We want a cheap robot floor mop for people in small flats with tiled, laminate or vinyl floors. It's a round machine that potters about on its own and keeps the floor damp-mopped, and it comes with its own wash basin so nobody has to rinse a dirty pad by hand. Plan on 100,000 sets a year. Price is what sells this one, so every extra motor or sensor has to earn its place.

It has to get between chair legs and under low furniture: no more than 280 mm across and 85 mm high. Floors are level. One charge should give 1.5 hours and cover an 80 m² flat, on about 5 W in normal running (short peaks are fine), and it charges from any USB-C phone charger. It should carry at least 60 ml of water to re-wet the pad on the way. When it meets a wall or a table leg it must find its own way out, and if it really jams it must shut itself off.

The basin should wash the pad in at least a litre of water and then wring it, with the machine doing the work. The pad must also come off by hand, without tools, for the laundry. People will carry the basin to the sink in one hand with the robot still in it and up to 1.5 litres of water, so it mustn't tip. Put away together, the set should stay within 330 mm across and 120 mm high, and weigh no more than 1.1 kg dry. Expect splashes, detergent and the odd spill while filling.

---

**One motor for driving, mopping and washing**

The basin must wash the pad under power, so the pad has to move relative to the machine. A dragged cloth would need a second drive in the basin. I choose a turning ring pad, about 254 mm over its tufts.

The usual layout has two wheel motors, a pad motor and a bumper. That is three motors and reducers where price decides. Here one motor drives both wheels on a common axle and also the pad. Motor and wheels sit in a 112 mm round carrier that swivels freely under the shell. The pad's reaction tries to turn the carrier, and the tyres resist it. When the pad meets a wall the tyres slip, and the carrier swings until it finds a free heading. No sensor is needed if tests confirm this.

At 0.27 m/s and 0.25 m width, 1.5 hours sweep 0.27 × 0.25 × 5,400 = 365 m². That is about 4.5 passes over 80 m², which random travel needs.

**Tyre grip against pad drag**

This balance decides whether the robot drives or spins on the spot. Ring and pad weigh 0.9 N, or 1.9 N with 100 g of water. At a friction of 0.4 and a mean radius of 95 mm, the drag is 1.9 × 0.4 × 0.095 = 0.072 N m. The tyres bear about 5.2 N on a 92 mm track and hold 5.2 × 0.4 × 0.046 = 0.096 N m.

A pad fixed to the body fails. If it took 3 N of the robot's weight, drag would rise to 4.9 × 0.4 × 0.095 = 0.19 N m and grip would fall to 0.04 N m. So the mop ring floats, 3 mm down and 1.5 mm up from its place in the basin, and presses with its own weight only. Six steel plates slide on its studs and cling to six magnets in the turning chassis. Six lugs carry the torque. The ring pulls off by hand.

**A worm with two wheels**

A size 280 motor turns at 5,400 rpm when mopping. One single-start brass worm meshes with two acetal wheels. The 36-tooth wheel sits on the axle and gives 150 rpm. The 30-tooth wheel lies flat and leads through spur gears to a 144-tooth ring gear, 90:1 in all, for 60 rpm at the pad. A spur train to the axle would need at least two stages for 36:1, where the worm needs one.

- **Mopping:** with estimated efficiencies of 42 % to the pad and 49 % to the axle, the motor gives 0.072/(90 × 0.42) + 0.007/(36 × 0.49) = 2.3 mN m, at about 0.85 A.
- **Both tyres skidding at a friction of 1:** the axle takes 6.3 N × 0.0175 m = 0.11 N m, and the motor about 8 mN m. At 3.7 V/1,047 rad/s = 3.5 mN m/A that is about 2.6 A with idling losses. The controller limits at 2.7 A and cuts out after 2 s there.

The robot's weight lifts the axle 0.1 mm in its journals, toward the worm. The worm is therefore set 0.2 mm higher than the mesh and its running play ask, so the teeth don't bind on the floor. A 2 × 6 × 2.5 ball bearing takes the worm's end load.

**Current through a free swivel**

The cell could ride in the carrier, but gears take up its front half, and behind the motor, at y = 47, the chord is only 2√(54² − 47²) = 53 mm against a 68 mm cell. The keys would still need contacts too. So cell, tank, pump and board ride on the deck, and two contacts carry the motor current.

The hollow brass post is one pole and its silvered nut the slip ring. An insulated pin on the post's axis is the other. Three 8 × 12 × 3.5 sealed bearings share the post, one for the turntable and two for the deck. Lifting loads them with less than the wet robot's 9 N, against a static rating of well over 100 N each. Eight 5 mm balls round the carrier's rim guide the turning plate lower down.

**Water to the pad, and away from the board**

The tank holds about 80 ml, of which some 70 ml lies above the outlet. A small diaphragm pump feeds a nozzle at 89 mm radius. It drops into a ring trough in the mop ring, so the shell's heading doesn't matter. Twelve 3 mm holes lead from the trough to the cloth.

Water spilt while filling stays in the handle's channel, behind a 4.5 mm dam round the electronics. Two spouts take it down to the pad.

**Washing, then wringing**

The robot stands on a round pedestal with four fins, which hold the carrier against the pad's reaction. The pad turns over three scrapers and three combs. Spin-drying is out: 90 rpm at 118 mm gives (9.4 rad/s)² × 0.118 m = 10.5 m/s², about 1 g. Instead the insert has sockets of two depths. Turned by 60° it stands 10 mm higher, with its blades 7.5 mm above the 30 mm water mark, and the pad is wrung there.

The bail locks upright by lifting 6 mm onto flat-sided pins. Its load is basin, robot, a full tank and 1.5 l: (0.30 + 0.67 + 0.08 + 1.5) × 9.81 = 25 N.

**Making 100,000 a year**

- **Injection moulding:** at this volume steel moulds pay, so body parts are drafted ABS, about 1.8 mm thick. Basin, bail, wheel hubs and mop ring are PP, and the tyres are TPE moulded onto the hubs. Gears are acetal. No straight pull frees the helical teeth of the two worm wheels, so these are hobbed.
- **Metal parts:** worm and post are turned brass. Pole pin, slip ring and axle are cold formed. Contacts and plates are stamped.
- **Bought:** motor, pump, 18650 cell, bearings, balls, magnets, pins, pad, connectors and 30 tapping screws.

**Leads, assembly and service**

Deck leads are AWG 22 with plugs at the board. A plug pair in the carrier frees the motor.

The carrier is built upside down: post, pins, gears, motor, motor cover, axle, bottom cover. The turntable comes on from above and the chassis from below. Deck, slip ring, contacts, shell and top follow, and the mop ring goes on last. For service, pull off the mop ring, take out the filler plug, undo four long screws from below, and the top comes away from cell and board.

**Check against the brief**

- Robot 280 × 85 mm: met, about 254 mm across and 74 mm high.
- Set 330 × 120 mm: met, 300 × 100 mm, or 110 mm high with the insert raised.
- 1.1 kg dry: met by estimate, 970 g; to be weighed.
- 1.5 hours: to be tested. 7.4 Wh over 3.9 W with the pump always on gives 1.9 h on open floor, and the peaks at walls shorten that.
- 5 W: met when mopping (3.9 W) and washing (about 3.7 W). Peaks at walls reach 10 W.
- 80 m²: to be tested, since travel is random.
- 60 ml on board: met, but closely: about 63 ml is usable if air stays trapped under the tank's lid.
- A litre of wash water: met, 1.3 l at the mark.
- USB-C charging: met. The port board carries two 5.1 kΩ resistors behind the socket; without them a USB-C charger finds no device and gives no current.
- Pad off by hand: met, since the ring's magnets and the pad's elastic hem let go without tools.
- Finding a way out, and shutting off in a jam: to be tested. At a friction of 0.4, skidding tyres and pad draw only about 1.5 A, less with an empty tank. The slower cut, after 20 s above 1.3 A, may miss that, so its limit has to be worked out.
- Washing and wringing: missed in one step, the rest to be tested. The pad comes out damp, and the user must lift and turn the insert between the two, though the brief leaves the work to the machine. The model has no drive for this step. Either the buyer accepts it by hand, or a way for the machine to raise the insert has to be worked out. That must be settled before the insert's mould is cut.
- One-handed carrying: the lock stops tipping; strength missed at the bail, the rest to be tested. 25 N is only the still load, and a bail that breaks drops 2.5 kg at someone's feet, so bail, pins and lugs must hold 3 × 25 = 75 N before release. On paper the bail fails that: hinged at its pins, it bends with 0.09 × 75 × 138 = 930 N mm, about 47 MPa in its 3.4 mm section, and PP yields at some 33 MPa. It must get thicker.
- Splashes, detergent and spills: to be tested. ABS under stress can crack in detergent, so screwed and pressed parts need a soak test; how fast a spill the two spouts carry off isn't shown.
- Price: not costed.

The weak spots are my own trades. Grip exceeds drag by only a third or so, and only if tyres on a wet floor rub as hard as the pad. That has to be measured; below three quarters of the pad's friction the track must widen. Nothing senses stairs, and a robot that drops down them can hit someone. Before release it must stop by itself at an edge, on wet and dry floors. That need is missed: it will add cost and isn't in the model that follows. The pad hides the floor from the shell, so the carrier must feel for the edge ahead of its wheels, and only two poles lead from there to the board. How it does that, and whether the robot then stops before it tips, has to be worked out. The glides clear the floor by 0.8 mm, so raised thresholds stop it. In the basin the carrier's belly is only 1.5 mm above the water mark. The two hollow glides dip below the mark and take in a little water through their drain holes. With 1.5 l the level rises by about 4 mm, and water reaches the carrier's floor too. The turning gaps have overlapping skirts, not seals. Whether the motor's room stays dry while the pad is washed, and while the full basin is carried, is still to be tested.

design.py (build123d, millimetres) builds the pieces and their assembly, and ends with product, the parts list, where each made piece names the folder of its shop programs. Part 1 of 3:

FILE: design.py
"""Round mopping robot with a turning chenille pad, standing in its wash basin.

One motor on a swivelling carrier drives two wheels and the mop ring, which floats and presses with its
own weight only. The shell, with cell, tank and keys, rides freely on the carrier's post. Heights of the
robot's pieces count from the floor that its wheels would run on; heights of the basin's pieces count
from the basin's underside.
"""

import random
from math import acos, asin, atan2, cos, degrees, dist, hypot, pi, radians, sin, sqrt, tan

from build123d import *


def polar(r, angle, centre=(0, 0)):
    return centre[0] + r * cos(radians(angle)), centre[1] + r * sin(radians(angle))


def circle_of(r, count, first=0):
    return [polar(r, first + 360 * k / count) for k in range(count)]


def bearing_to(a, b):
    return degrees(atan2(b[1] - a[1], b[0] - a[0]))


# Mouldings and screws
WALL, RIB, DRAFT = 1.8, 1.2, 0.75
SLOPE = tan(radians(DRAFT))
SCREW_D, PILOT_D, CLEAR_D, BOSS_D, WELL_D = 2.6, 2.1, 2.9, 5.2, 5.6
SHORT_SCREW, LONG_SCREW = 8, 12
WEB = 1.6  # plastic under a screw's head

# Basin and bail
BASIN_H, BASIN_R, BASIN_FOOT_R, BASIN_ROUND = 65, 132, 124.6, 6  # BASIN_R is inside the rim
FILL_Z = 30  # the upper step marks the water's level, 1.3 l: the pile is covered and the robot's belly is dry
BASIN_STEPS, BASIN_STEP = [(126.7, 16), (129, FILL_Z)], 1
RIM_R, RIM_DIP = 134.2, 2  # the rim falls toward the front by RIM_DIP degrees
COLLAR_R, REAR_COLLAR_Z, FRONT_COLLAR_Z, COLLAR_LIP = 150, 55.5, 50.5, 2.5
GROOVE_R, GROOVE_Z, GROOVE_EDGE_Z = 141.5, 53.5, 55.5
SLOT_END_Y, NOTCH_REAR_Y, NOTCH_ROOT_Y, NOTCH_FRONT_Y = 22, 15, 3, -8
BAIL_Z, BAIL_H, BAIL_T, BAIL_TAIL = 60, 11, 3.4, 9  # the pivots lie on the basin's x axis
BAIL_TOP_R, BAIL_FOOT_R, STRAP_X, STRAP_T, STRAP_Y = 134.6, 141, 134.8, 3.6, -26
BAIL_TAB_W, BAIL_TAB_R, BAIL_HOLE_D, BAIL_HOLE_Z, BAIL_SWING = 62, 146, 5.2, 60.6, 155
LUG_X, LUG_T, LUG_TOP = STRAP_X + STRAP_T + 0.4, 2.2, 64.4
BAIL_PIN_D, BAIL_PIN_T, BAIL_PIN_L, BAIL_LOCK = 6, 3, 8.2, 6  # BAIL_LOCK is the upright bail's lift into its lock
ROBOT_Z = 26  # the wheels hang this high in the basin

# Top cover, handle and central disc
BODY_R, SEAM_Z, EDGE_Z = 95, 48, 62
CHANNEL_R, CHANNEL_TOP, CHANNEL_Z = 69, 64.7, 57
DAM_TOP, DAM_T, DAM_REAR = 61.5, 1.4, (20, 38)  # wall round the opening over the electrics
SPILLS, SPILL_D, SPOUT_D, SPOUT_Z, PIPE_TOP = [polar(66, a) for a in (17, 163)], 4, 6, 51.5, 53.5
RING_R0, RING_R1, TRIM_TOP, TRIM_Y = 55, 68, 64.4, -4.6
HANDLE_Y, HANDLE_Z, HANDLE_T, HANDLE_WALL, TRIM_WALL = 4, 61.5, 8, 3, 2.4
STOP = (HANDLE_Y - TRIM_Y, TRIM_TOP - HANDLE_Z)  # from the pivot to the trim ring's top edge, which the handle falls on
HANDLE_SWING = round(180 - degrees(atan2(STOP[1], STOP[0]) + asin(HANDLE_T / 2 / hypot(*STOP))))
PEG_D, PEG_X, TRIM_END_Y, TRIM_RAMP = 5, 47.5, HANDLE_Y - HANDLE_T / 2 - 0.7, 50
FINGER_W, FINGER_Y = 23, 80.5
DISC_R, DISC_EDGE_Z, DISC_CROWN_Z = 53.8, 65.2, 69
TONGUE_R, TONGUE_CORNER, TONGUE_FLANK = 26.5, (33, -60), 25
PANEL_D, PANEL_Y, PANEL_Z, PANEL_TILT, PANEL_SINK, FILM_T = 40, -37, 71.7, 5.5, 0.8, 0.25
PANEL = Plane((0, PANEL_Y, PANEL_Z)).rotated((PANEL_TILT, 0, 0))
KEYS = [(0, PANEL_Y + 13 * k) for k in (1, 0, -1)]  # wash, power, spray
KEY_Z, SPRING_D, SPRING_WIRE = 67.5, 8, 0.4
DISC_SCREWS = [(sx * 45, HANDLE_Y + sy * 8) for sx in (1, -1) for sy in (1, -1)]
TRIM_SCREWS = [polar((RING_R0 + RING_R1) / 2, a) for a in (196, 344)]
TRIM_PAD = 0.8  # under their heads

# Shell: round at the seam, a rounded square at its lower edge
SKIRT_Z, SKIRT_HALF, SKIRT_POWER = 26, 95.6, 3
LIP_R, LIP_H = 91.4, 2
PILLAR_R, PILLAR_ANGLES = 85, (20, 160, 225, 315)
PILLARS = [polar(PILLAR_R, a) for a in PILLAR_ANGLES]

# Mop ring and pad
PAD_R, PAD_T, TUFT_D, TUFT_L = 125, 3.5, 3.4, 7
PAD_HOLE_R, BINDING_R, BINDING_T = 62, 67.5, 2
DISH_R, DISH_HOLE_R, DISH_Z, DISH_TOP, DISH_WALL = 109, 59.4, 7.5, 21.5, 1.4
FLOAT_DOWN, FLOAT_UP = 3, 1.5  # travel of the mop ring from where it lies on the combs
PAD_CLIPS, PAD_CLIP_W = range(30, 360, 60), 12
HEM_R0, HEM_R1, HEM_T = 104, 108, 1

# Carrier
WHEEL_D, WHEEL_W, TRACK, TYRE_T, TREADS = 35, 8, 92, 3, 24
AXLE_D, AXLE_Y, AXLE_Z, AXLE_L = 3, 0, WHEEL_D / 2, TRACK + WHEEL_W
KNURL_BORE, JOURNAL_D, JOURNAL_L, TUNNEL_D, HUB_D, HUB_L = 2.92, 3.2, 3, 7.2, 6.4, 8
ARCH_X = (TRACK - WHEEL_W) / 2 - 1.2  # inner side of the wheel wells
ARCH_HALF = WHEEL_D / 2 + 1.5
CARRIER_R, BELLY_Z, SPLIT_Z, BASE_Z = 56, 5.5, 22.2, 41
BASE_TOP, TRAY_TOP = BASE_Z + WALL, AXLE_Z + WALL
BOTTOM_SCREWS = [(30, 34), (-30, 34), (31, -28), (-24, -38)]
TRAY_SCREWS = [(30, 11), (-30, 11)]
GLIDES, GLIDE_D, GLIDE_Z, GLIDE_TAPER = circle_of(44, 2, 90), 10, 0.8, 38
DOCK_R0, DOCK_R1, DOCK_H, DOCK_TAPER, DOCK_RIB = 12, 27, 6, 37, 1.6  # ring groove in the belly

# Gears, 20 degree involutes
WORM_M, WORM_PITCH_D, WORM_L, WORM_NECK, WORM_BORE = 0.5, 5, 15, (3.2, 1.5), 2
AXLE_TEETH, FLAT_TEETH, WORM_FACE = 36, 30, 4
LEAD_ANGLE = degrees(atan2(WORM_M, WORM_PITCH_D))  # also the helix angle of both worm wheels
SPUR_M, SPUR_TEETH, UPPER_TEETH, PINION_TEETH, RING_TEETH = 0.8, 27, 18, 32, 144
THINNING, RING_THINNING, WORM_THINNING = 0.1, 0.2, 0.02  # off each tooth, for backlash
WORM_PLAY = 0.06  # added to the worm's centre distances
AXLE_RISE = 0.2  # more room over the axle, which the robot's weight presses up in its journals, toward the worm
MOP_RATIO = FLAT_TEETH * UPPER_TEETH / SPUR_TEETH * RING_TEETH / PINION_TEETH  # 90
WORM_Z = AXLE_Z + (WORM_M * AXLE_TEETH + WORM_PITCH_D) / 2 + WORM_PLAY + AXLE_RISE
SPUR_Z, SPUR_FACE, END_PLAY = 33.6, 4, 0.3
RING_Z, RING_FACE, RING_R, RING_KEY_D = 22.6, 6.5, 61, 2.4
PINION_Z, PINION_FACE = RING_Z + 0.3, 6.8
PIN_D, PIN_L, PIN_FEET, GEAR_BORE, DOG_D, DOG_R = 2, 20, (21.8, 21.8, 21.8, 20.6), 2.2, 1.6, 3
PIN_1 = (-(WORM_M * FLAT_TEETH + WORM_PITCH_D) / 2 - WORM_PLAY, AXLE_Y)
PIN_2 = polar(SPUR_M * SPUR_TEETH, -110, PIN_1)
PIN_3 = polar(SPUR_M * SPUR_TEETH, -35, PIN_2)
PINION_ORBIT, LAST_CENTRES = SPUR_M * (RING_TEETH - PINION_TEETH) / 2, SPUR_M * (SPUR_TEETH + UPPER_TEETH) / 2
PINION_ANGLE = bearing_to((0, 0), PIN_3) + degrees(
    acos((PINION_ORBIT**2 + hypot(*PIN_3) ** 2 - LAST_CENTRES**2) / (2 * PINION_ORBIT * hypot(*PIN_3))))
PIN_4 = polar(PINION_ORBIT, PINION_ANGLE)
PINS, GEAR_SEATS = [PIN_1, PIN_2, PIN_3, PIN_4], [WORM_Z - WORM_FACE / 2, SPUR_Z, SPUR_Z, PINION_Z]

# Size 280 can motor
MOTOR_D, MOTOR_FLATS, MOTOR_L, MOTOR_CAP, MOTOR_TABS = 24.2, 18.3, 30.8, 6, 3.5
MOTOR_SHAFT, MOTOR_KNURL, MOTOR_BOSS, MOTOR_TAB_X = (2, 25), (9, 17), (8, 2), 8
MOTOR_Y = 12.5  # its front face
CRADLE_YS = (MOTOR_Y + 6, MOTOR_Y + 21)
WORM_Y, WORM_BEARING_D, WORM_BEARING_W = -10.5, 6, 2.5  # the worm's neck bears on an MR62 bearing at WORM_Y
INLINE, INLINE_W, INLINE_H, INLINE_HALF = (21, 20), 6.8, 3.9, 12  # JST RCY pair in the motor's lead

# Centre post with three MR128 bearings: one for the turntable, a pair for the deck
BEARING_BORE, BEARING_D, BEARING_W, BEARING_SEAT, LIP_D = 8, 12, 3.5, 12.16, 10.8  # the seat leaves room for the bond
SPACER_D, SPACER_H, LIP_T = 10, 1.8, 1.1
BEARING_ZS = BEARING_1_Z, BEARING_2_Z, BEARING_3_Z = [BASE_TOP + 1.2 + k * (BEARING_W + SPACER_H) for k in range(3)]
POST_HEAD, POST_BORE, POST_L, POST_THREAD, POST_PITCH = (12, 1), 4.5, 20, 4.2, 0.75  # the head is a hexagon, across flats
# The post is one pole of the motor, and its nut the slip ring; the other pole is a pin on its axis
SLIP_Z, SLIP_AF, SLIP_T, SLIP_BOSS, SLIP_TRACK = BEARING_3_Z + BEARING_W, 22, 3, 0.5, 7.6
BUSH_L, BUSH_FLANGE = 4, (6.8, 0.8)
POLE_D, POLE_HEAD, POLE_L = 2.5, (6, 0.8), 23
POLE_Z = BASE_Z + POST_L + BUSH_FLANGE[1]  # under its head

# Turntable and chassis
TABLE_Z, TABLE_R, FLANGE_R = BEARING_1_Z + 0.5, 58.8, 72.5
TABLE_SCREWS = circle_of(68, 4, 45)
BALL_D, BALL_Z = 5, 19.7
BALLS = circle_of(CARRIER_R + BALL_D / 2 + 0.08, 8, 22.5)
CHASSIS_R0, CHASSIS_R1, CHASSIS_TOP, CHASSIS_FOOT = CARRIER_R + 1.2, 82, BALL_Z - BALL_D / 2, 7
MAGNET_D, MAGNET_H, MAGNET_R, MAGNET_COUNT = 8, 3, 76, 6
MAGNETS = circle_of(MAGNET_R, MAGNET_COUNT)
DRIVE_LUGS, DRIVE_LUG_D = circle_of(MAGNET_R + 1, MAGNET_COUNT, 30), 4
PLATE_L, PLATE_W, PLATE_T, PLATE_ROUND, PLATE_HOLE = 26, 10, 1, 1.5, 3.3
STUD_D, STUD_X, STUD_HEAD, STUD_COLLAR = 2.5, 9, (5, 1.2), 0.6
PLATES = [Pos(*p) * Rot(0, 0, bearing_to((0, 0), p) + 90) for p in MAGNETS]
DISH_FLOOR = DISH_Z + DISH_WALL
PLATE_Z = DISH_FLOOR + STUD_COLLAR + FLOAT_UP
MAGNET_Z = PLATE_Z + PLATE_T
TROUGH_RADII, TROUGH_TOP, DRAIN_D, DRAIN_COUNT = (85.5, 94), 13, 3, 12

# Deck, and what it carries
DECK_Z, ROOF_Z, DECK_WALL_R, DECK_WALL = 27.2, TABLE_Z + WALL + 1.5, 64, 1.5
DECK_TOP, ROOF_TOP = DECK_Z + WALL, ROOF_Z + WALL
GUSSETS, GUSSET_R, GUSSET_H = (0, 45, 90, 135, 180, 240, 270, 300), 54, 3.8
CELL_D, CELL_L, CELL_Y = 18.6, 68, -75.5
CELL_Z, CELL_RIBS = DECK_TOP + 1 + CELL_D / 2, (-20, 20)
TANK_R0, TANK_R1, TANK_HALF, TANK_WALL, TANK_TOP = 66.2, 90.6, 64, 1.4, 52.4
TANK_SCREWS = [polar(80, a) for a in (55, 125)]
FILLER, NECK_D, NECK_BORE, GASKET_D, GASKET_T = (-3, 74.2), 11.4, 9, 17.6, 2
PULL_TAB_L, PULL_TAB_W, PULL_TAB_RISE = 13, 6.5, 3.4
WATER_Z, BARB_D, BARB_BORE, BARB_L, TUBE_D, TUBE_BORE = 33.5, 3, 1.2, 5, 4, 2
OUTLET = polar(74, 90 + TANK_HALF)
PUMP_X, PUMP_Y, PUMP_W, PUMP_H, PUMP_L, PUMP_HEAD, PUMP_PORTS = -74.5, 6, 15.5, 12, 34, 14, 7
PUMP_RIBS = (PUMP_Y - 7, PUMP_Y - 26)
NOZZLE, NOZZLE_D, NOZZLE_TOP = (-89, 2), 4, WATER_Z + 2.2
BOARD_Z, BOARD_T = 54.3, 1.6
BOARD_CORNERS = [(37, -9.5), (37, -32), (24.5, -43), (17.5, -55.5)]  # its right half
BOARD_TOP = BOARD_Z + BOARD_T
BOARD_SCREWS = [polar(18, 300), polar(18, 240), (14, -49), (-14, -49)]
SOCKETS = {"charge": (19.5, 2), "motor": (-20.5, 2), "pump": (-29.5, 2), "cell": (30, 3)}  # x and poles
SOCKET_Y, SOCKET_PITCH, SOCKET_BACK, SOCKET_MOUTH, SOCKET_H, PLUG_END = -18.7, 2.5, 2.3, 9.2, 6.1, 11  # JST XH, side entry
PORT_X, PORT_Y, PORT_Z, PORT_NOTCH = 91.3, 12, 44, (14, 8)
PORT_BOARD, PORT_SCREWS, PORT_PADS, WIRE_HOLE = (22, 21), [(-12, 6.8), (-12, -6.8)], [(-19, 2), (-19, -2)], 0.9
USB_W, USB_H, USB_L, USB_MOUTH = 8.94, 3.2, 6.8, (8.34, 2.56)  # USB-C receptacle
PORT_RESISTORS, RESISTOR_SIZE = [(-9.5, 2), (-9.5, -2)], (2, 1.25, 0.5)  # they tell a USB-C charger to switch on
PORT_BOARD_Z = PORT_Z - 1.6 - BOARD_T
PORT = Pos(PORT_X, PORT_Y)  # the socket's mouth
ANCHOR_X, ANCHOR_Y, ANCHOR_D, FLAP_T = -1.1, 12.5, 2.2, 1.2
ANCHOR_HOLE = [(PORT_X + x, PORT_Y + ANCHOR_Y, PORT_Z) for x in (-2, 30)]
CONTACT_T, CONTACT_W, CONTACT_FOOT_W, CONTACT_TAIL, CONTACT_HEEL = 0.4, 3.2, 6, 11, 3
CONTACT_ROOT, CONTACT_ARM, CONTACT_TIP, CONTACT_PEG, CONTACT_TAG = 4, 18, 2, 5, 9
CONTACT_SLIT, CONTACT_SLIT_X = 0.8, 7  # parts the arm into two fingers
CONTACT_HOLE, CONTACT_PEG_HOLE, CONTACT_TAG_HOLE = 2.7, 1.6, 1.2
CONTACT_BENDS, CONTACT_BEND_R, CONTACT_PRELOAD = (3, 45), 1, 5  # down at the root, up at the tip; the root is bent further when free
CONTACT_SPAN = 2 * CONTACT_BEND_R + CONTACT_T  # both bends' undersides together
CONTACT_DROP = CONTACT_ARM * sin(radians(CONTACT_BENDS[0])) + CONTACT_SPAN * (1 - cos(radians(CONTACT_BENDS[0])))
CONTACT_Y = 22
CONTACTS = [Rot(0, 0, turn) * Pos(x, CONTACT_Y, z + CONTACT_DROP) * Rot(0, 0, -90)
            for turn, x, z in ((0, SLIP_TRACK, SLIP_Z + SLIP_T), (25, 0, POLE_Z + POLE_HEAD[1]))]
WIRE_D, WIRE_BEND = 1.3, 4  # AWG 22

# Scraper insert
PEDESTAL_R, PEDESTAL_TOP, FIN_COUNT = 31, ROBOT_Z + BELLY_Z, 4
BLADE_R, BLADE_COUNT, SPOKE_TOP, COMB_PITCH = 117, 6, 11, 6
BLADE_TOP = ROBOT_Z + DISH_Z - PAD_T - 2.5  # the pile is pressed to 2.5
INSERT_PEG_R, INSERT_PEG_D, INSERT_PEG_H, DRY_LIFT = 80, 5, 13, 10
INSERT_PEGS = circle_of(INSERT_PEG_R, 3)

BELOW = (Align.CENTER, Align.CENTER, Align.MAX)
ABOVE = (Align.CENTER, Align.CENTER, Align.MIN)


# ---------------------------------------------------------------- features used throughout

def anticlockwise(points):
    area = sum(a[0] * b[1] - b[0] * a[1] for a, b in zip(points, [*points[1:], points[0]]))
    return list(points) if area > 0 else list(points)[::-1]


def outline(points, plane=Plane.XY):
    """A closed sketch through the points; a third number rounds that corner."""
    with BuildSketch(plane) as sketch:
        Polygon(*[p[:2] for p in anticlockwise(points)], align=None)
        for x, y, radius in (p for p in points if len(p) == 3):
            fillet(sketch.vertices().sort_by_distance((x, y, 0))[0], radius)
    return sketch.sketch


def turned(section, mode=Mode.ADD, start=0, arc=360):
    """Revolves a section of (radius, height) points about z."""
    return revolve(outline(section, Plane.XZ.rotated((0, 0, start))), Axis.Z, arc, mode=mode)


def posts(spots, root, tip, d, mode=Mode.ADD, draft=DRAFT):
    """Round bosses or cored holes, d across at the tip and wider at the root by the draft."""
    wide, high = d + 2 * abs(tip - root) * tan(radians(draft)), abs(tip - root)
    lower, upper = (wide, d) if tip > root else (d, wide)
    with Locations([(x, y, min(root, tip)) for x, y in spots]):
        return Cone(lower / 2, upper / 2, high, align=ABOVE, mode=mode)


def rounds(spots, z0, z1, d, mode=Mode.ADD):
    """Plain pins, or with Mode.SUBTRACT pin holes."""
    with Locations([(x, y, min(z0, z1)) for x, y in spots]):
        return Cylinder(d / 2, abs(z1 - z0), align=ABOVE, mode=mode)


def holes(spots, mouth, end, d, lead=0.3):
    """Pin holes with a lead-in at the mouth."""
    rounds(spots, mouth, end, d, Mode.SUBTRACT)
    posts(spots, mouth, mouth + (lead if end > mouth else -lead), d, Mode.SUBTRACT, draft=45)


def pilots(spots, mouth, end):
    """Cored holes for the tapping screws."""
    posts(spots, mouth, end, PILOT_D - abs(end - mouth) * tan(radians(0.55)), Mode.SUBTRACT, 0.55)
    posts(spots, mouth, mouth + (0.3 if end > mouth else -0.3), PILOT_D, Mode.SUBTRACT, 45)


def drafted(plan, root, tip, mode=Mode.ADD, draft=DRAFT):
    """Extrudes a sketch, or an outline of points, from its root to its tip, narrowing by the draft."""
    with BuildPart() as upright:
        extrude(plan if isinstance(plan, Sketch) else outline(plan), abs(tip - root), taper=draft)
    solid = upright.part if tip > root else upright.part.mirror(Plane.XY)
    return add(solid.moved(Pos(0, 0, root)), mode=mode)


def oblong(x0, x1, y0, y1, *radius):
    return [(x0, y0, *radius), (x1, y0, *radius), (x1, y1, *radius), (x0, y1, *radius)]


def rib(a, b, root, tip, thick=RIB):
    """A drafted rib from a to b, thick at its free edge."""
    half, across = thick / 2 + abs(tip - root) * SLOPE, bearing_to(a, b) + 90
    return drafted([polar(s * half, across, p) for p, s in ((a, -1), (b, -1), (b, 1), (a, 1))], root, tip)


def slab(x0, x1, y0, y1, z0, z1, mode=Mode.ADD):
    with Locations(((x0 + x1) / 2, (y0 + y1) / 2, (z0 + z1) / 2)):
        return Box(abs(x1 - x0), abs(y1 - y0), abs(z1 - z0), mode=mode)


def rod(a, b, d, mode=Mode.ADD):
    """A cylinder from point a to point b."""
    with Locations(Plane(a, z_dir=Vector(b) - Vector(a))):
        return Cylinder(d / 2, dist(a, b), align=ABOVE, mode=mode)


def fin(profile, thick, y=0):
    """An upright plate along x, from a profile of (x, z) points."""
    with BuildPart() as plate:
        extrude(outline(profile, Plane.XZ.offset(-y)), thick / 2, both=True)
    return plate.part


def knife(x0, x1, y, root, tip, thick):
    """A drafted rib along x whose free edge is pointed."""
    back, half = 1 if root > tip else -1, thick / 2
    side = [(half + abs(tip - root) * SLOPE, root), (half, tip + back), (0.25, tip)]
    return extrude(outline([*[(y + w, z) for w, z in side], *[(y - w, z) for w, z in side[::-1]]], Plane.YZ.offset(x0)), x1 - x0)


def placed(place, spots):
    return [tuple((place * Pos(*p)).position)[:2] for p in spots]


# ---------------------------------------------------------------- basin

def pin_hole(side):
    """The room of a bail pin: an upright, flat-sided hole through the lug and blind into the wall"""
    with BuildPart() as room:
        with BuildSketch(Plane((side * (LUG_X + LUG_T - BAIL_PIN_L - 0.1), 0, BAIL_Z), (0, 1, 0), (side, 0, 0))):
            Circle(BAIL_PIN_D / 2 + 0.05)
            Rectangle(BAIL_PIN_T + 0.04, 2 * BAIL_PIN_D, mode=Mode.INTERSECT)
        extrude(amount=COLLAR_R)
    return room.part


def keyhole(x):
    """An eye in which the bail turns, and a slot along its tail that the pin's flats enter when it is lifted upright.
    Pressed down, it folds again"""
    half = BAIL_PIN_T / 2 + 0.1
    with BuildSketch(Plane((x, 0, BAIL_Z), (0, 1, 0), (1, 0, 0))) as hole:
        with Locations((BAIL_LOCK / 2, 0)):
            SlotCenterToCenter(BAIL_LOCK, BAIL_PIN_D)
        Rectangle(4 * BAIL_LOCK, 2 * half, mode=Mode.INTERSECT)
        Circle(BAIL_PIN_D / 2 + 0.15)
        Polygon((0, -half - 1.4), (3.5, -half), (3.5, half), (0, half + 1.4), align=None)  # lead-in
    return hole.sketch


def make_basin():
    inner_foot = BASIN_FOOT_R - WALL
    outer_steps = [p for r, z in BASIN_STEPS for p in ((r, z - 1), (r + BASIN_STEP, z))]
    inner_steps = [p for r, z in BASIN_STEPS for p in ((r - WALL, z - 0.4), (r - WALL + BASIN_STEP, z + 0.6))]
    tub_r = BASIN_R + 0.6  # within the wall
    with BuildPart() as basin:
        turned([(0, 0), (BASIN_FOOT_R, 0, BASIN_ROUND), *outer_steps, (RIM_R - 1, GROOVE_Z - 1), (RIM_R, BASIN_H, 0.6),
                (BASIN_R, BASIN_H, 0.6), (BASIN_R - 0.8, GROOVE_Z - 1), *inner_steps[::-1],
                (inner_foot + 0.2, WALL, BASIN_ROUND - WALL), (0, WALL)])
        # rear collar, sloping from the rim
        with BuildPart():
            turned([(BASIN_R + 0.8, BASIN_H - 0.2), (RIM_R + 0.5, BASIN_H - 0.2), (COLLAR_R - 0.6, REAR_COLLAR_Z, 1),
                    (COLLAR_R - 0.5, REAR_COLLAR_Z - COLLAR_LIP), (COLLAR_R - 0.5 - WALL, REAR_COLLAR_Z - COLLAR_LIP),
                    (COLLAR_R - 0.6 - WALL, REAR_COLLAR_Z - 1), (RIM_R, BASIN_H - 2.2), (BASIN_R + 0.8, BASIN_H - 2.2)],
                   arc=180)
            slab(-COLLAR_R, COLLAR_R, -1, NOTCH_REAR_Y, 0, 2 * BASIN_H, Mode.SUBTRACT)
            drafted(oblong(-LUG_X - 1, LUG_X + 1, -1, SLOT_END_Y + 1), BASIN_H + 1, GROOVE_Z - 3, Mode.SUBTRACT)
        # front collar, with the groove that the bail lies in
        with BuildPart():
            turned([(tub_r, BASIN_H), (RIM_R + 0.05, BASIN_H), (RIM_R + 0.2, GROOVE_Z), (GROOVE_R, GROOVE_Z),
                    (GROOVE_R + 0.2, GROOVE_EDGE_Z), (GROOVE_R + 1.4, GROOVE_EDGE_Z),
                    (COLLAR_R - 0.1, FRONT_COLLAR_Z, 1), (COLLAR_R, FRONT_COLLAR_Z - COLLAR_LIP),
                    (COLLAR_R - WALL, FRONT_COLLAR_Z - COLLAR_LIP), (COLLAR_R - WALL - 0.1, FRONT_COLLAR_Z - 1),
                    (GROOVE_R + 3, GROOVE_Z - WALL), (tub_r, GROOVE_Z - WALL)], start=165, arc=210)
            with BuildPart():  # the groove ends against the pivot lugs
                turned(oblong(LUG_X, GROOVE_R + 0.6, GROOVE_Z - 1, GROOVE_EDGE_Z), start=165, arc=210)
                slab(-LUG_X - 1, LUG_X + 1, -COLLAR_R, COLLAR_R, 0, BASIN_H, Mode.SUBTRACT)
            slab(-COLLAR_R, COLLAR_R, SLOT_END_Y + 1, COLLAR_R, 0, BASIN_H, Mode.SUBTRACT)
            for side in (1, -1):  # notches beside the pivots
                extrude(outline([(side * (LUG_X + 1), SLOT_END_Y + 2), (side * (LUG_X + 1), NOTCH_ROOT_Y + 2),
                                 (side * (COLLAR_R + 1), NOTCH_FRONT_Y - 1), (side * (COLLAR_R + 1), SLOT_END_Y + 2)]),
                        BASIN_H, both=True, mode=Mode.SUBTRACT)
            drafted(oblong(-BAIL_TAB_W / 2 - 1.5, BAIL_TAB_W / 2 + 1.5, -2 * COLLAR_R, -RIM_R - 1), GROOVE_Z + 3, GROOVE_Z,
                    Mode.SUBTRACT, 15)  # seat of the bail's tab
        # the rim dips toward the front, behind the bail
        with Locations(Plane((0, SLOT_END_Y, BASIN_H + 0.2)).rotated((RIM_DIP, 0, 0))):
            Box(4 * COLLAR_R, 4 * COLLAR_R, 20, align=ABOVE, mode=Mode.SUBTRACT)
        # pivot lugs and the end walls of the bail's slots
        for side in (1, -1):
            with BuildPart():
                rib((side * (LUG_X + LUG_T / 2), STRAP_Y), (side * (LUG_X + LUG_T / 2), SLOT_END_Y + WALL),
                    GROOVE_Z - WALL, BASIN_H, LUG_T - 0.3)
                rib((side * (BASIN_R - 2), SLOT_END_Y + WALL / 2), (side * (LUG_X + 1), SLOT_END_Y + WALL / 2),
                    GROOVE_Z - WALL, BASIN_H, WALL - 0.3)
                extrude(outline([(STRAP_Y - 1, GROOVE_EDGE_Z), (-BAIL_PIN_T, LUG_TOP + 0.4), (NOTCH_REAR_Y - 2, LUG_TOP + 0.4),
                                 (SLOT_END_Y + 3, LUG_TOP - 1.5), (SLOT_END_Y + 3, 0), (STRAP_Y - 1, 0)], Plane.YZ),
                        COLLAR_R, both=True, mode=Mode.INTERSECT)
                rounds([(0, 0)], 0, BASIN_H, 2 * BASIN_R + 1, Mode.SUBTRACT)
            add(pin_hole(side), mode=Mode.SUBTRACT)
            slab(side * (RIM_R + 0.3), side * (LUG_X - 0.1), -BAIL_TAIL - BAIL_H / 2, BAIL_TAIL + BAIL_H / 2,
                 GROOVE_Z - WALL - 1, GROOVE_Z + 1, Mode.SUBTRACT)  # the bail's tail swings through the collar
        # pegs for the scraper insert
        posts(INSERT_PEGS, WALL, WALL + INSERT_PEG_H - 0.5, INSERT_PEG_D)
        posts(INSERT_PEGS, WALL + INSERT_PEG_H - 0.5, WALL + INSERT_PEG_H, INSERT_PEG_D - 0.6, draft=31)
        posts(INSERT_PEGS, WALL + INSERT_PEG_H, WALL, INSERT_PEG_D - 3, Mode.SUBTRACT)
    return basin.part


def make_bail_pin():
    """A flat key along z that passes lug and bail and rests in the wall"""
    r = BAIL_PIN_D / 2
    with BuildPart() as pin:
        turned([(0, 1.2), (r + 1.2, 1.2, 0.5), (r + 1.2, 0), (r, 0), (r, 0.3 - BAIL_PIN_L), (r - 0.3, -BAIL_PIN_L), (0, -BAIL_PIN_L)])
        slab(-BAIL_PIN_D, BAIL_PIN_D, -BAIL_PIN_T / 2, BAIL_PIN_T / 2, -2 * BAIL_PIN_L, 2, Mode.INTERSECT)
    return pin.part


def make_scraper_insert():
    """A round pedestal that takes the carrier at any heading, and blades that carry the pad"""
    fin_top, lean = PEDESTAL_TOP + DOCK_H - 0.6, tan(radians(DOCK_TAPER))
    with BuildPart() as insert:
        turned([(BLADE_R - 0.9, WALL), (BLADE_R + 0.9, WALL), (BLADE_R + 0.7, SPOKE_TOP), (BLADE_R - 0.7, SPOKE_TOP)])
        # scrapers that wring the pile, and between them combs that part it
        with BuildPart(mode=Mode.PRIVATE) as scraper:
            rib((PEDESTAL_R, 0), (BLADE_R + 0.3, 0), WALL, BLADE_TOP, 1.4)
            add(fin([(0, SPOKE_TOP + 1), (BINDING_R - 6, SPOKE_TOP + 1), (BINDING_R + 1, BLADE_TOP + 1), (0, BLADE_TOP + 1)], 6),
                mode=Mode.SUBTRACT)
        with BuildPart(mode=Mode.PRIVATE) as comb:
            add(scraper.part)
            with Locations([(r, 0) for r in range(round(BINDING_R) + 5, BLADE_R - 3, COMB_PITCH)]):
                add(fin([(-1.6, BLADE_TOP + 0.5), (-0.6, BLADE_TOP - 2), (0.6, BLADE_TOP - 2), (1.6, BLADE_TOP + 0.5)], 6),
                    mode=Mode.SUBTRACT)
        for blade, first in ((scraper, 0), (comb, 360 / BLADE_COUNT)):
            with PolarLocations(0, BLADE_COUNT // 2, first):
                add(blade.part)
        posts([(0, 0)], WALL, PEDESTAL_TOP, 2 * PEDESTAL_R, draft=2)
        posts([(0, 0)], WALL, PEDESTAL_TOP - WALL, 2 * (PEDESTAL_R - WALL), Mode.SUBTRACT, 2)
        rounds([(0, 0)], PEDESTAL_TOP - WALL, PEDESTAL_TOP, 2 * DOCK_R0, Mode.SUBTRACT)  # lets the air out, and takes a finger
        # fins: their slopes centre the belly's groove, and the mop's reaction turns its two dogs against them
        with BuildPart(mode=Mode.PRIVATE) as key:
            knife(DOCK_R0, DOCK_R1, 0, PEDESTAL_TOP, fin_top, DOCK_RIB)
            turned([(DOCK_R0 + 2, PEDESTAL_TOP), (DOCK_R1 - 0.2, PEDESTAL_TOP), (DOCK_R1 - 0.2 - DOCK_H * lean, PEDESTAL_TOP + DOCK_H),
                    (DOCK_R0 + 6, PEDESTAL_TOP + DOCK_H)], Mode.INTERSECT)
        with PolarLocations(0, FIN_COUNT):
            add(key.part)
        # deep sockets for washing; turned by 60 degrees the insert stands on shallow ones, and the pad is wrung above the water
        for first, depth in ((0, INSERT_PEG_H + 0.4), (360 / BLADE_COUNT, INSERT_PEG_H - DRY_LIFT)):
            sockets = circle_of(INSERT_PEG_R, len(INSERT_PEGS), first)
            posts(sockets, WALL, 2 * WALL + depth, INSERT_PEG_D + 4)
            posts(sockets, WALL, WALL + depth, INSERT_PEG_D + 0.8, Mode.SUBTRACT)
            posts(sockets, WALL, WALL + 0.5, INSERT_PEG_D + 0.8, Mode.SUBTRACT, 45)
    return insert.part


def make_bail():
    top, foot = BAIL_Z + BAIL_H / 2, BAIL_Z - BAIL_H / 2
    with BuildPart() as bail:
        turned([(BAIL_TOP_R, top, 0.8), (BAIL_TOP_R + BAIL_T, top, 1.2), (BAIL_FOOT_R, foot), (BAIL_FOOT_R - BAIL_T, foot)],
               start=180, arc=180)
        with BuildPart():  # finger tab, which lies on the collar
            turned([(BAIL_TOP_R + BAIL_T + 0.4, top - 2), (BAIL_FOOT_R - 0.5, foot + 1.6, 6), (BAIL_TAB_R - 0.1, GROOVE_Z + 1.4, 0.8),
                    (BAIL_TAB_R, GROOVE_Z), (BAIL_FOOT_R - 1.6, GROOVE_Z)], start=250, arc=40)
            half = BAIL_TAB_W / 2
            drafted([(-half, 0), (-half, 3.6 - BAIL_TAB_R, 3), (-half + 8, -BAIL_TAB_R - 2), (half - 8, -BAIL_TAB_R - 2),
                     (half, 3.6 - BAIL_TAB_R, 3), (half, 0)], GROOVE_Z - 1, top, Mode.INTERSECT)
        # flat straps at the pivots
        for side in (1, -1):
            x0, x1, mid = side * STRAP_X, side * (STRAP_X + STRAP_T), side * 0.08
            with BuildPart():
                extrude(outline([(x0 + 2 * mid, foot), (x1, foot), (x1 - 2 * mid, top - 0.1), (x0, top - 0.1)], Plane.XZ),
                        -STRAP_Y + BAIL_TAIL, both=True)
                extrude(outline([(STRAP_Y, foot - 0.1), (BAIL_TAIL + BAIL_H / 2, foot - 0.1, BAIL_H / 2),
                                 (BAIL_TAIL + BAIL_H / 2, top + 0.1, BAIL_H / 2), (STRAP_Y, top + 0.1)], Plane.YZ),
                        COLLAR_R, both=True, mode=Mode.INTERSECT)
                turned([(0, top + 1), (BAIL_TOP_R + BAIL_T + 1.6, top + 1), (BAIL_FOOT_R - 0.2, foot - 1), (0, foot - 1)],
                       Mode.INTERSECT)
            extrude(outline([(x1 + mid, foot - 1), (x1 - 1.2 * mid, top + 1), (side * COLLAR_R, top + 1), (side * COLLAR_R, foot - 1)],
                            Plane.XZ), COLLAR_R, both=True, mode=Mode.SUBTRACT)
            extrude(keyhole(x0), 2 * STRAP_T, both=True, mode=Mode.SUBTRACT)
        rod((0, -BASIN_R, BAIL_HOLE_Z), (0, -COLLAR_R, BAIL_HOLE_Z), BAIL_HOLE_D, Mode.SUBTRACT)  # hanging hole
    return bail.part


# ---------------------------------------------------------------- outside of the robot

def dam_plan(margin):
    """The opening over control board and slip ring, grown by a margin"""
    rear_x, rear_y = DAM_REAR
    half = [DAM_REAR, (BOARD_CORNERS[0][0], rear_y + rear_x - BOARD_CORNERS[0][0]), *BOARD_CORNERS[1:]]
    with BuildSketch() as plan:
        add(outline(half + [(-x, y) for x, y in half[::-1]]))
        offset(amount=0.7 + margin, kind=Kind.INTERSECTION)
    return plan.sketch


def make_top_cover():
    under, middle = CHANNEL_Z - WALL, (BODY_R + CHANNEL_R) / 2
    crown = (EDGE_Z + CHANNEL_TOP) / 2 + 0.3
    with BuildPart() as cover:
        with BuildSketch(Plane.XZ) as section:
            with BuildLine():
                ThreePointArc((BODY_R - 0.25, EDGE_Z), (middle, crown), (CHANNEL_R, CHANNEL_TOP))
                Polyline((CHANNEL_R, CHANNEL_TOP), (CHANNEL_R - 0.15, CHANNEL_Z), (0, CHANNEL_Z), (0, under),
                         (CHANNEL_R + WALL - 0.15, under), (CHANNEL_R + WALL, CHANNEL_TOP - WALL))
                ThreePointArc((CHANNEL_R + WALL, CHANNEL_TOP - WALL), (middle, crown - WALL), (BODY_R - WALL - 0.2, EDGE_Z - WALL))
                Polyline((BODY_R - WALL - 0.2, EDGE_Z - WALL), (BODY_R - WALL, SEAM_Z), (BODY_R - 0.4, SEAM_Z),
                         (BODY_R, SEAM_Z + 0.4), (BODY_R - 0.25, EDGE_Z))
            make_face()
            for r, z, radius in ((BODY_R, EDGE_Z, 1), (CHANNEL_R, CHANNEL_TOP, 0.6), (BODY_R - WALL, EDGE_Z - WALL, 0.6)):
                fillet(section.vertices().sort_by_distance((r, z, 0))[0], radius)
        revolve(axis=Axis.Z)
        # finger notch
        half = FINGER_W / 2
        with BuildPart():
            drafted(oblong(-half - WALL, half + WALL, CHANNEL_R - 8, FINGER_Y + WALL, 5), crown - 0.5, under)
            rounds([(0, 0)], CHANNEL_Z - 0.5, DISC_CROWN_Z, 2 * CHANNEL_R + WALL, Mode.SUBTRACT)
        drafted(oblong(-half, half, CHANNEL_R - 10, FINGER_Y, 3.5), CHANNEL_TOP + 0.5, CHANNEL_Z, Mode.SUBTRACT, 1.5)
        rounds([FILLER], under, CHANNEL_Z, NECK_D + 0.4, Mode.SUBTRACT)
        # a dam keeps spilt water in the channel, and two spouts lead it through the deck to the pad
        drafted(dam_plan(DAM_T), CHANNEL_Z, DAM_TOP)
        drafted(dam_plan(0), DAM_TOP, under, Mode.SUBTRACT)
        posts(SPILLS, under, SPOUT_Z, SPOUT_D)
        posts(SPILLS, CHANNEL_Z, SPOUT_Z, SPILL_D - 0.2, Mode.SUBTRACT)
        # cradles of the handle's pegs
        for side in (1, -1):
            rib((side * (PEG_X + 2.2), HANDLE_Y - 4.8), (side * (PEG_X + 2.2), HANDLE_Y + 4.8), CHANNEL_Z, HANDLE_Z, 2.4)
            rod((side * PEG_X, HANDLE_Y, HANDLE_Z), (side * RING_R0, HANDLE_Y, HANDLE_Z), PEG_D + 0.3, Mode.SUBTRACT)
        posts(TRIM_SCREWS, under, under - TRIM_PAD, BOSS_D + 0.6)
        rounds(DISC_SCREWS + TRIM_SCREWS, under - TRIM_PAD, CHANNEL_Z, CLEAR_D, Mode.SUBTRACT)
        # bosses, and ribs that hold down cell, pump and nozzle
        ceiling = EDGE_Z - 0.6
        posts(PILLARS, ceiling + 0.8, SEAM_Z, BOSS_D)
        pilots(PILLARS, SEAM_Z, ceiling + 0.3)
        for x in CELL_RIBS:
            rib((x, CELL_Y + 5.2), (x, CELL_Y - 5), ceiling + 1.8, CELL_Z + CELL_D / 2 + 0.4, 0.9)
        for y in PUMP_RIBS:
            rib((PUMP_X + 5, y), (PUMP_X - 5, y), ceiling + 2, DECK_TOP + PUMP_H, 0.9)
        rib((NOZZLE[0], NOZZLE[1] - 4), (NOZZLE[0], NOZZLE[1] + 2), ceiling + 0.6, NOZZLE_TOP + 0.3, 0.9)
    return cover.part


def ring_channel(foot, top, start, arc, parting):
    """The section of handle and trim ring: an upturned channel, widest at its parting."""
    rise, fall = (top - parting) * SLOPE, (parting - foot) * SLOPE
    low = [(RING_R1 - fall, foot), (RING_R0 + fall, foot)] if parting > foot else []
    turned([(RING_R0, parting), (RING_R0 + rise, top, 0.8), (RING_R1 - rise, top, 0.8), (RING_R1, parting), *low],
           start=start, arc=arc)


def ring_hollow(foot, top, end_y, side, wall):
    """The room inside that channel, from end_y on toward the given side."""
    with BuildPart() as room:
        turned([(RING_R0 + wall, foot - 1), (RING_R0 + wall + 0.15, top - wall, 0.6),
                (RING_R1 - wall - 0.15, top - wall, 0.6), (RING_R1 - wall, foot - 1)])
        drafted(oblong(-BODY_R, BODY_R, end_y, side * BODY_R), foot - 2, top, Mode.INTERSECT)
    return room.part


def make_handle():
    foot, top, end = HANDLE_Z - HANDLE_T / 2, HANDLE_Z + HANDLE_T / 2, HANDLE_T / 2 + 0.05
    with BuildPart() as handle:
        ring_channel(foot, top, -10, 200, HANDLE_Z)
        with BuildSketch(Plane.YZ):
            with Locations((HANDLE_Y + BODY_R / 2, HANDLE_Z)):
                SlotCenterToCenter(BODY_R, 2 * end)
        extrude(amount=BODY_R, both=True, mode=Mode.INTERSECT)
        add(ring_hollow(foot, top, HANDLE_Y - 0.4, 1, HANDLE_WALL), mode=Mode.SUBTRACT)
        # slanting ribs against twisting, a nail's recess at the finger notch, and the pegs
        zigzag = [polar(RING_R1 - 2 if k % 2 else RING_R0 + 2, 10 * k) for k in range(1, 18)]
        for a, b in zip(zigzag, zigzag[1:]):
            if abs(a[0] + b[0]) > FINGER_W:
                rib(a, b, top - 1, foot, 2.2)
        rib((-FINGER_W / 2 - 3, RING_R1 - 3.4), (FINGER_W / 2 + 3, RING_R1 - 3.4), top - 1, foot, 2)  # makes up for the recess
        drafted(oblong(1.5 - FINGER_W / 2, FINGER_W / 2 - 1.5, RING_R1 - 1.9, RING_R1 + 2), foot - 1, foot + 2.5, Mode.SUBTRACT, 10)
        for side in (1, -1):
            rod((side * PEG_X, HANDLE_Y, HANDLE_Z), (side * (RING_R0 + 1), HANDLE_Y, HANDLE_Z), PEG_D)
        ends = handle.edges().filter_by(GeomType.CIRCLE).filter_by(lambda e: abs(abs(e.center().X) - PEG_X) < 0.01 and e.length < 20)
        chamfer(ends, 0.4)
    return handle.part


def make_trim_ring():
    def ramp(inset):
        """What lies ahead of the ring's sloping ends, which give the raised handle room"""
        y, rise = TRIM_Y - inset / sin(radians(TRIM_RAMP)), tan(radians(TRIM_RAMP))
        with BuildPart() as ahead:
            extrude(outline([(y - 2, TRIM_TOP + 2 * rise), (y + 10, TRIM_TOP - 10 * rise), (-BODY_R, TRIM_TOP - 10 * rise),
                             (-BODY_R, TRIM_TOP + 2 * rise)], Plane.YZ), BODY_R, both=True)
        return ahead.part

    with BuildPart() as trim:
        ring_channel(CHANNEL_Z, TRIM_TOP, 180, 180, CHANNEL_Z)
        drafted(oblong(-BODY_R, BODY_R, -BODY_R, TRIM_END_Y), CHANNEL_Z - 1, TRIM_TOP + 1, Mode.INTERSECT)
        add(ring_hollow(CHANNEL_Z, TRIM_TOP, TRIM_END_Y - TRIM_WALL, -1, TRIM_WALL) & ramp(TRIM_WALL), mode=Mode.SUBTRACT)
        # bosses, each tied to the end that stops the handle
        for x, y in TRIM_SCREWS:
            rib((x, y), (x * 1.04, TRIM_END_Y - 1), TRIM_TOP - 1, CHANNEL_Z, 1.6)
        add(ramp(0), mode=Mode.INTERSECT)
        posts(TRIM_SCREWS, TRIM_TOP - 1, CHANNEL_Z, BOSS_D)
        pilots(TRIM_SCREWS, CHANNEL_Z, TRIM_TOP - 1.3)
        drafted(dam_plan(DAM_T + 0.3), CHANNEL_Z, DAM_TOP + 0.3, Mode.SUBTRACT)  # bridges the dam under the tongue
    return trim.part


def tongue_plan(inset):
    """The tongue's outline at its foot: a nose round the panel, and two flanks that spread toward the front."""
    r, centre = TONGUE_R - inset, (0, PANEL_Y)
    angle = bearing_to(centre, TONGUE_CORNER) + degrees(acos(TONGUE_R / dist(centre, TONGUE_CORNER)))
    x0, y0 = polar(r, angle, centre)
    x1, y1 = polar(55, angle - 90, (x0, y0))
    with BuildSketch(Plane.XY.offset(TRIM_TOP + 0.1)) as plan:
        with BuildLine():
            ThreePointArc((x0, y0), (0, PANEL_Y + r), (-x0, y0))
            Polyline((-x0, y0), (-x1, y1), (x1, y1), (x0, y0))
        make_face()
    return plan.sketch


def tongue_body(inset, below):
    with BuildPart() as tongue:
        extrude(tongue_plan(inset), 14, taper=TONGUE_FLANK)
        if inset:
            extrude(tongue_plan(inset).moved(Pos(0, 0, -10)), 10)
        posts([(0, 0)], CHANNEL_Z - 4, PANEL_Z + 8, 2 * (RING_R1 - inset) - 0.5, Mode.INTERSECT, 1)
        split(bisect_by=PANEL.offset(-below), keep=Keep.BOTTOM)
        if not inset:
            fillet(tongue.faces().sort_by(Axis.Z)[-1].edges(), 0.8)
    return tongue.part


def dome(inset, foot):
    r, edge, crown = DISC_R - inset, DISC_EDGE_Z - inset, DISC_CROWN_Z - inset
    with BuildSketch(Plane.XZ) as section:
        with BuildLine():
            Spline([(k / 6 * (r - 0.15), crown - (crown - edge) * (k / 6) ** 2) for k in range(7)])
            Polyline((r - 0.15, edge), (r, foot), (0, foot), (0, crown))
        make_face()
        fillet(section.vertices().sort_by_distance((r, edge, 0))[0], 0.5)
    return section.sketch


def make_central_disc():
    with BuildPart() as disc:
        revolve(dome(0, CHANNEL_Z), Axis.Z)
        add(tongue_body(0, 0))
        revolve(dome(WALL, CHANNEL_Z - 1), Axis.Z, mode=Mode.SUBTRACT)
        add(tongue_body(2, WALL + PANEL_SINK - 0.2), mode=Mode.SUBTRACT)
        # flat seats for the touch springs, with windows for the lamps
        with BuildPart():
            posts(KEYS, PANEL_Z + 3, KEY_Z, SPRING_D + 0.6)
            split(bisect_by=PANEL.offset(-WALL), keep=Keep.BOTTOM)
        posts(KEYS, KEY_Z, KEY_Z - 1.5, SPRING_D - 2.4, draft=15)
        posts(KEYS, KEY_Z - 1.5, PANEL_Z + 3, 3, Mode.SUBTRACT)
        with Locations(PANEL.offset(-PANEL_SINK)):  # recess of the panel film
            Cone(PANEL_D / 2 + 0.2, PANEL_D / 2 + 2.2, 2 * PANEL_SINK, align=ABOVE, mode=Mode.SUBTRACT)
        # bosses, and the upper halves of the handle's bearings
        posts(DISC_SCREWS, DISC_EDGE_Z + 0.1, CHANNEL_Z, BOSS_D)
        pilots(DISC_SCREWS, CHANNEL_Z, DISC_EDGE_Z - 0.6)
        r = PEG_D / 2 + 0.15
        for side in (1, -1):
            with BuildPart(mode=Mode.SUBTRACT):
                rod((side * (PEG_X - 0.5), HANDLE_Y, HANDLE_Z), (side * RING_R0, HANDLE_Y, HANDLE_Z), 2 * r)
                drafted(oblong(side * (DISC_R - 3), side * (RING_R0 + 1), HANDLE_Y - r - 0.1, HANDLE_Y + r + 0.1),
                        CHANNEL_Z - 1, HANDLE_Z)
    return disc.part


def make_panel_film():
    with BuildPart() as film:
        Cylinder(PANEL_D / 2, FILM_T, align=ABOVE)
    return film.part


def shell_plan(z, inset=0):
    """The shell's outline at a height, blending from the circle at the seam to the rounded square."""
    share, points = (SEAM_Z - z) / (SEAM_Z - SKIRT_Z), []
    for angle in range(0, 360, 5):
        c, s = polar(1, angle)
        square = SKIRT_HALF / (abs(c) ** SKIRT_POWER + abs(s) ** SKIRT_POWER) ** (1 / SKIRT_POWER)
        points.append(polar(BODY_R + (square - BODY_R) * share - inset, angle))
    with BuildSketch(Plane.XY.offset(z)) as plan:
        with BuildLine():
            Spline(points, periodic=True)
        make_face()
    return plan.sketch


def cut_port_notch():
    """The notch of the charging port"""
    wide, high = PORT_NOTCH
    drafted(placed(PORT, oblong(-4, 6, -wide / 2 - 0.15, wide / 2 + 0.15)), SEAM_Z + LIP_H + 1, SEAM_Z - high, Mode.SUBTRACT)

def make_shell():
    ledge = SEAM_Z - WALL
    with BuildPart() as shell:
        loft([shell_plan(SKIRT_Z), shell_plan(SEAM_Z)], ruled=True)
        loft([shell_plan(SKIRT_Z - 1, 1.9), shell_plan(ledge, 1.9)], ruled=True, mode=Mode.SUBTRACT)
        # lip that centres the top cover, and four lugs
        with BuildPart(mode=Mode.SUBTRACT):
            rounds([(0, 0)], ledge - 1, SEAM_Z + 1, 2 * LIP_R)
            for angle in PILLAR_ANGLES:
                lug = placed(Rot(0, 0, angle), oblong(PILLAR_R - 5, BODY_R, -5, 5))
                extrude(outline([(*p, 3) for p in lug], Plane.XY.offset(SEAM_Z)), 4, both=True, mode=Mode.SUBTRACT)
        turned([(LIP_R + 0.2, SEAM_Z), (BODY_R - WALL - 0.55, SEAM_Z), (BODY_R - WALL - 0.6, SEAM_Z + LIP_H - 0.3),
                (BODY_R - WALL - 0.9, SEAM_Z + LIP_H), (LIP_R + 0.3, SEAM_Z + LIP_H)])
        rounds(PILLARS, ledge, SEAM_Z, CLEAR_D, Mode.SUBTRACT)
        cut_port_notch()
        rod(*ANCHOR_HOLE, ANCHOR_D + 0.1, Mode.SUBTRACT)
    return shell.part


def pile_section():
    """The pad without its tufts: a cloth under the mop ring that is drawn up round its rim, with a bound inner edge."""
    low, high = DISH_Z - PAD_T, DISH_TOP + 3.2
    return [(PAD_HOLE_R, DISH_Z), (PAD_HOLE_R, DISH_Z - BINDING_T), (BINDING_R, DISH_Z - BINDING_T), (BINDING_R + 1, low),
            (PAD_R - 7, low, 8), (PAD_R - 7, high, 6.5), (HEM_R1 + 2, high), (HEM_R1, DISH_TOP + HEM_T + 0.5), (HEM_R1, DISH_TOP),
            (DISH_R - 0.2, DISH_TOP), (DISH_R - 0.4, DISH_Z)]


def tuft(length, curl):
    """One chenille loop along z, swelling and curling toward its tip; five-sided"""
    with BuildPart() as loop:
        for z, share, aside in ((-1.5, 0.7, 0), (length - 1.6, 1, 0), (length, 0.45, curl)):
            with BuildSketch(Plane((aside, 0, z))):
                RegularPolygon(share * TUFT_D / 2, 5, major_radius=False)
        loft(ruled=True)
    return loop.part


def make_pad():
    sectors, scatter = 24, random.Random(4)
    pitch, tufts = 360 / sectors, []
    r, low, high = PAD_R - 7, DISH_Z - PAD_T, DISH_TOP + 3.2
    # rows of tufts: radius, height, how far they point up, how far they trail, length, and count in a sector
    rows = [(HEM_R1 + 3.6, high, 82, 0, 5, 6), (r - 3.6, high - 0.8, 58, 0, TUFT_L, 6), (r - 1, high - 3.6, 32, 0, TUFT_L + 2, 6),
            (r, high - 8, 6, 0, TUFT_L + 1, 6), (r, low + 8, -8, 0, TUFT_L, 6), (r - 2, low + 3, -32, 0, TUFT_L, 6)]
    # underneath they lie over as a close mat
    rows += [(radius, low - 0.3, -13, 90, TUFT_L, round(radius / 36)) for radius in range(72, 113, 5)]
    for row, (radius, z, rise, trail, length, count) in enumerate(rows):
        for k in range(count):
            angle = pitch * (k + 0.25 + 0.5 * (row % 2) + scatter.uniform(-0.08, 0.08)) / count
            up, aside = rise + scatter.uniform(-12, 12) / (6 if trail else 1), scatter.uniform(-0.4, 0.4) / (3 if trail else 1)
            way = Vector(*polar(cos(radians(up)), angle + trail), sin(radians(up))) + Vector(polar(aside, angle + trail + 90))
            place = Plane((*polar(radius, angle), z), z_dir=way).location * Rot(0, 0, scatter.uniform(0, 360))
            loop = tuft(length * scatter.uniform(0.8, 1.1), 0.6)
            tufts += [loop.moved(Rot(0, 0, turn) * place) for turn in (-pitch, 0, pitch)
                      if (-7 if trail else -3) < angle + turn < pitch + 3]
    with BuildPart() as sector:
        turned(pile_section(), start=-pitch, arc=3 * pitch)
        add(tufts)
        turned(oblong(PAD_HOLE_R / 2, 2 * PAD_R, -10, 2 * DISH_TOP), Mode.INTERSECT, arc=pitch)
    skin = [face for face in sector.faces()
            if not all(abs(v.Y) < 1e-4 for v in face.vertices())
            and not all(abs(bearing_to((0, 0), (v.X, v.Y)) - pitch) < 1e-4 for v in face.vertices())]
    return Solid(Shell([face.moved(Rot(0, 0, pitch * k)) for k in range(sectors) for face in skin]))


def make_hem():
    with BuildPart() as hem:
        turned([(HEM_R0, DISH_TOP, 0.5), (HEM_R1, DISH_TOP), (HEM_R1, DISH_TOP + HEM_T + 0.5), (HEM_R0, DISH_TOP + HEM_T, 0.5)])
    return hem.part


def studs():
    return [spot for place in PLATES for spot in placed(place, [(STUD_X, 0), (-STUD_X, 0)])]


def clip_window():
    """The window over one of the clips that hold the pad's inner edge"""
    return oblong(DISH_HOLE_R + 1.9, BINDING_R - 0.4, -PAD_CLIP_W / 2 - 0.6, PAD_CLIP_W / 2 + 0.6)


def make_mop_ring(staked=True):
    inner, lip_r, (head_d, head_h) = DISH_R - DISH_WALL, DISH_HOLE_R + DISH_WALL, STUD_HEAD
    clip_top, stud_top, lug_top = DISH_Z - BINDING_T, MAGNET_Z + FLOAT_DOWN, CHASSIS_TOP + FLOAT_DOWN
    with BuildPart() as ring:
        turned([(DISH_HOLE_R, DISH_Z), (DISH_R - 0.25, DISH_Z, 2.2), (DISH_R, DISH_TOP), (inner, DISH_TOP),
                (inner - 0.25, DISH_FLOOR, 0.8), (lip_r + 0.15, DISH_FLOOR), (lip_r + 0.05, TROUGH_TOP),
                (DISH_HOLE_R + 0.6, TROUGH_TOP), (DISH_HOLE_R + 0.1, TROUGH_TOP - 0.8)])
        # water trough; holes to the cloth drain it and the floor on both its sides
        for r in TROUGH_RADII:
            turned([(r - 0.55, DISH_FLOOR), (r + 0.55, DISH_FLOOR), (r + 0.45, TROUGH_TOP), (r - 0.45, TROUGH_TOP)])
        for r, d in ((BINDING_R + 3, DRAIN_D + 2), (sum(TROUGH_RADII) / 2, DRAIN_D), (TROUGH_RADII[1] + 6, DRAIN_D)):
            rounds(circle_of(r, DRAIN_COUNT, 17.5), DISH_Z, DISH_FLOOR, d, Mode.SUBTRACT)
        # clips that the pad's bound edge is tucked into
        with BuildPart(mode=Mode.PRIVATE) as clip:
            add(fin([(DISH_HOLE_R + 0.1, DISH_Z), (DISH_HOLE_R + 0.2, clip_top - 1.2, 0.8), (BINDING_R - 1, clip_top - 1.2),
                     (BINDING_R - 1, clip_top), (DISH_HOLE_R + 1.9, clip_top), (DISH_HOLE_R + 1.9, DISH_Z)], PAD_CLIP_W))
        for angle in PAD_CLIPS:
            extrude(outline(placed(Rot(0, 0, angle), clip_window()), Plane.XY.offset(DISH_Z)), DISH_WALL, mode=Mode.SUBTRACT)
            add(clip.part, rotation=(0, 0, angle))
        # lugs that take the torque and slide in the chassis
        posts(DRIVE_LUGS, DISH_FLOOR, lug_top, DRIVE_LUG_D)
        posts(DRIVE_LUGS, lug_top, lug_top + 1.5, DRIVE_LUG_D - 2 * 1.5 * tan(radians(25)), draft=25)
        posts(DRIVE_LUGS, DISH_Z, lug_top - 1, 1.8, Mode.SUBTRACT)
        # each iron plate slides on two studs; one has a staked head, which peels the plate off its magnet at a pull of 2 N
        headed, guides, tail = studs()[::2], studs()[1::2], head_h * (head_d / STUD_D) ** 2
        rounds(studs(), DISH_FLOOR, DISH_FLOOR + STUD_COLLAR, head_d)
        posts(headed, DISH_FLOOR, stud_top, STUD_D, draft=0.55)
        rounds(headed, stud_top, stud_top + (head_h if staked else tail), head_d if staked else STUD_D)
        posts(guides, DISH_FLOOR, stud_top + tail, STUD_D - 0.1, draft=0.55)
    return ring.part


# ---------------------------------------------------------------- gears

def gear_outline(module, teeth, addendum=1, dedendum=1.25, thinning=THINNING):
    """Involute teeth, the first one on +x."""
    pitch_r = module * teeth / 2
    base, tip, root = pitch_r * cos(radians(20)), pitch_r + addendum * module, pitch_r - dedendum * module
    start = max(base, root)

    def half_angle(r):
        involute = tan(acos(base / r)) - acos(base / r)
        return degrees((pi * module / 2 - thinning) / (2 * pitch_r) + tan(radians(20)) - radians(20) - involute)

    with BuildSketch() as gear:
        with BuildLine():
            for k in range(teeth):
                middle, foot = 360 * k / teeth, half_angle(start)
                for side in (-1, 1):
                    ThreePointArc([polar(r, middle + side * half_angle(r)) for r in (start, (2 * start + tip) / 3, tip)])
                    if root < start:
                        Line(polar(root, middle + side * foot), polar(start, middle + side * foot))
                Line(polar(tip, middle - half_angle(tip)), polar(tip, middle + half_angle(tip)))
                Line(polar(root, middle + foot), polar(root, middle + 360 / teeth - foot))
        make_face()
    return gear.sketch


def worm_wheel_teeth(teeth, middle, hobbed):
    """Right-handed helical teeth that lie along the worm's thread, or the rim that they are hobbed in."""
    if not hobbed:
        return rounds([(0, 0)], middle - WORM_FACE / 2, middle + WORM_FACE / 2, WORM_M * (teeth + 2))
    twist = degrees(WORM_FACE / 2 * tan(radians(LEAD_ANGLE)) / (WORM_M * teeth / 2))
    section = gear_outline(WORM_M, teeth, dedendum=1.15, thinning=WORM_THINNING)  # the hob rounds the roots
    return loft([section.moved(Pos(0, 0, middle + side * WORM_FACE / 2) * Rot(0, 0, side * twist)) for side in (-1, 1)], ruled=True)


def recess(r0, r1, face, floor):
    """Cores a wheel out between its hub and its rim."""
    lean = abs(face - floor) * SLOPE
    turned([(r0, face), (r1, face), (r1 - lean, floor), (r0 + lean, floor)], Mode.SUBTRACT)


def make_worm():
    lead, (neck_d, neck_l) = pi * WORM_M, WORM_NECK
    tip, root = WORM_PITCH_D / 2 + WORM_M, WORM_PITCH_D / 2 - 1.25 * WORM_M
    half = [(r, lead / 4 + WORM_THINNING / 2 + (r - WORM_PITCH_D / 2) * tan(radians(20))) for r in (root, tip + 0.2)]
    with BuildPart() as groove:
        sweep(outline([(r, -w) for r, w in half] + half[::-1], Plane.XZ), Helix(lead, lead, root), is_frenet=True)
    with BuildPart() as worm:
        turned([(0, 0), (neck_d / 2, 0), (neck_d / 2, neck_l), (tip, neck_l), (tip, WORM_L), (0, WORM_L)])
        for turn in range(round(WORM_L / lead) + 1):
            add(groove.part.moved(Pos(0, 0, turn * lead)), mode=Mode.SUBTRACT)
        holes([(0, 0)], 0, WORM_L, WORM_BORE)
    return worm.part
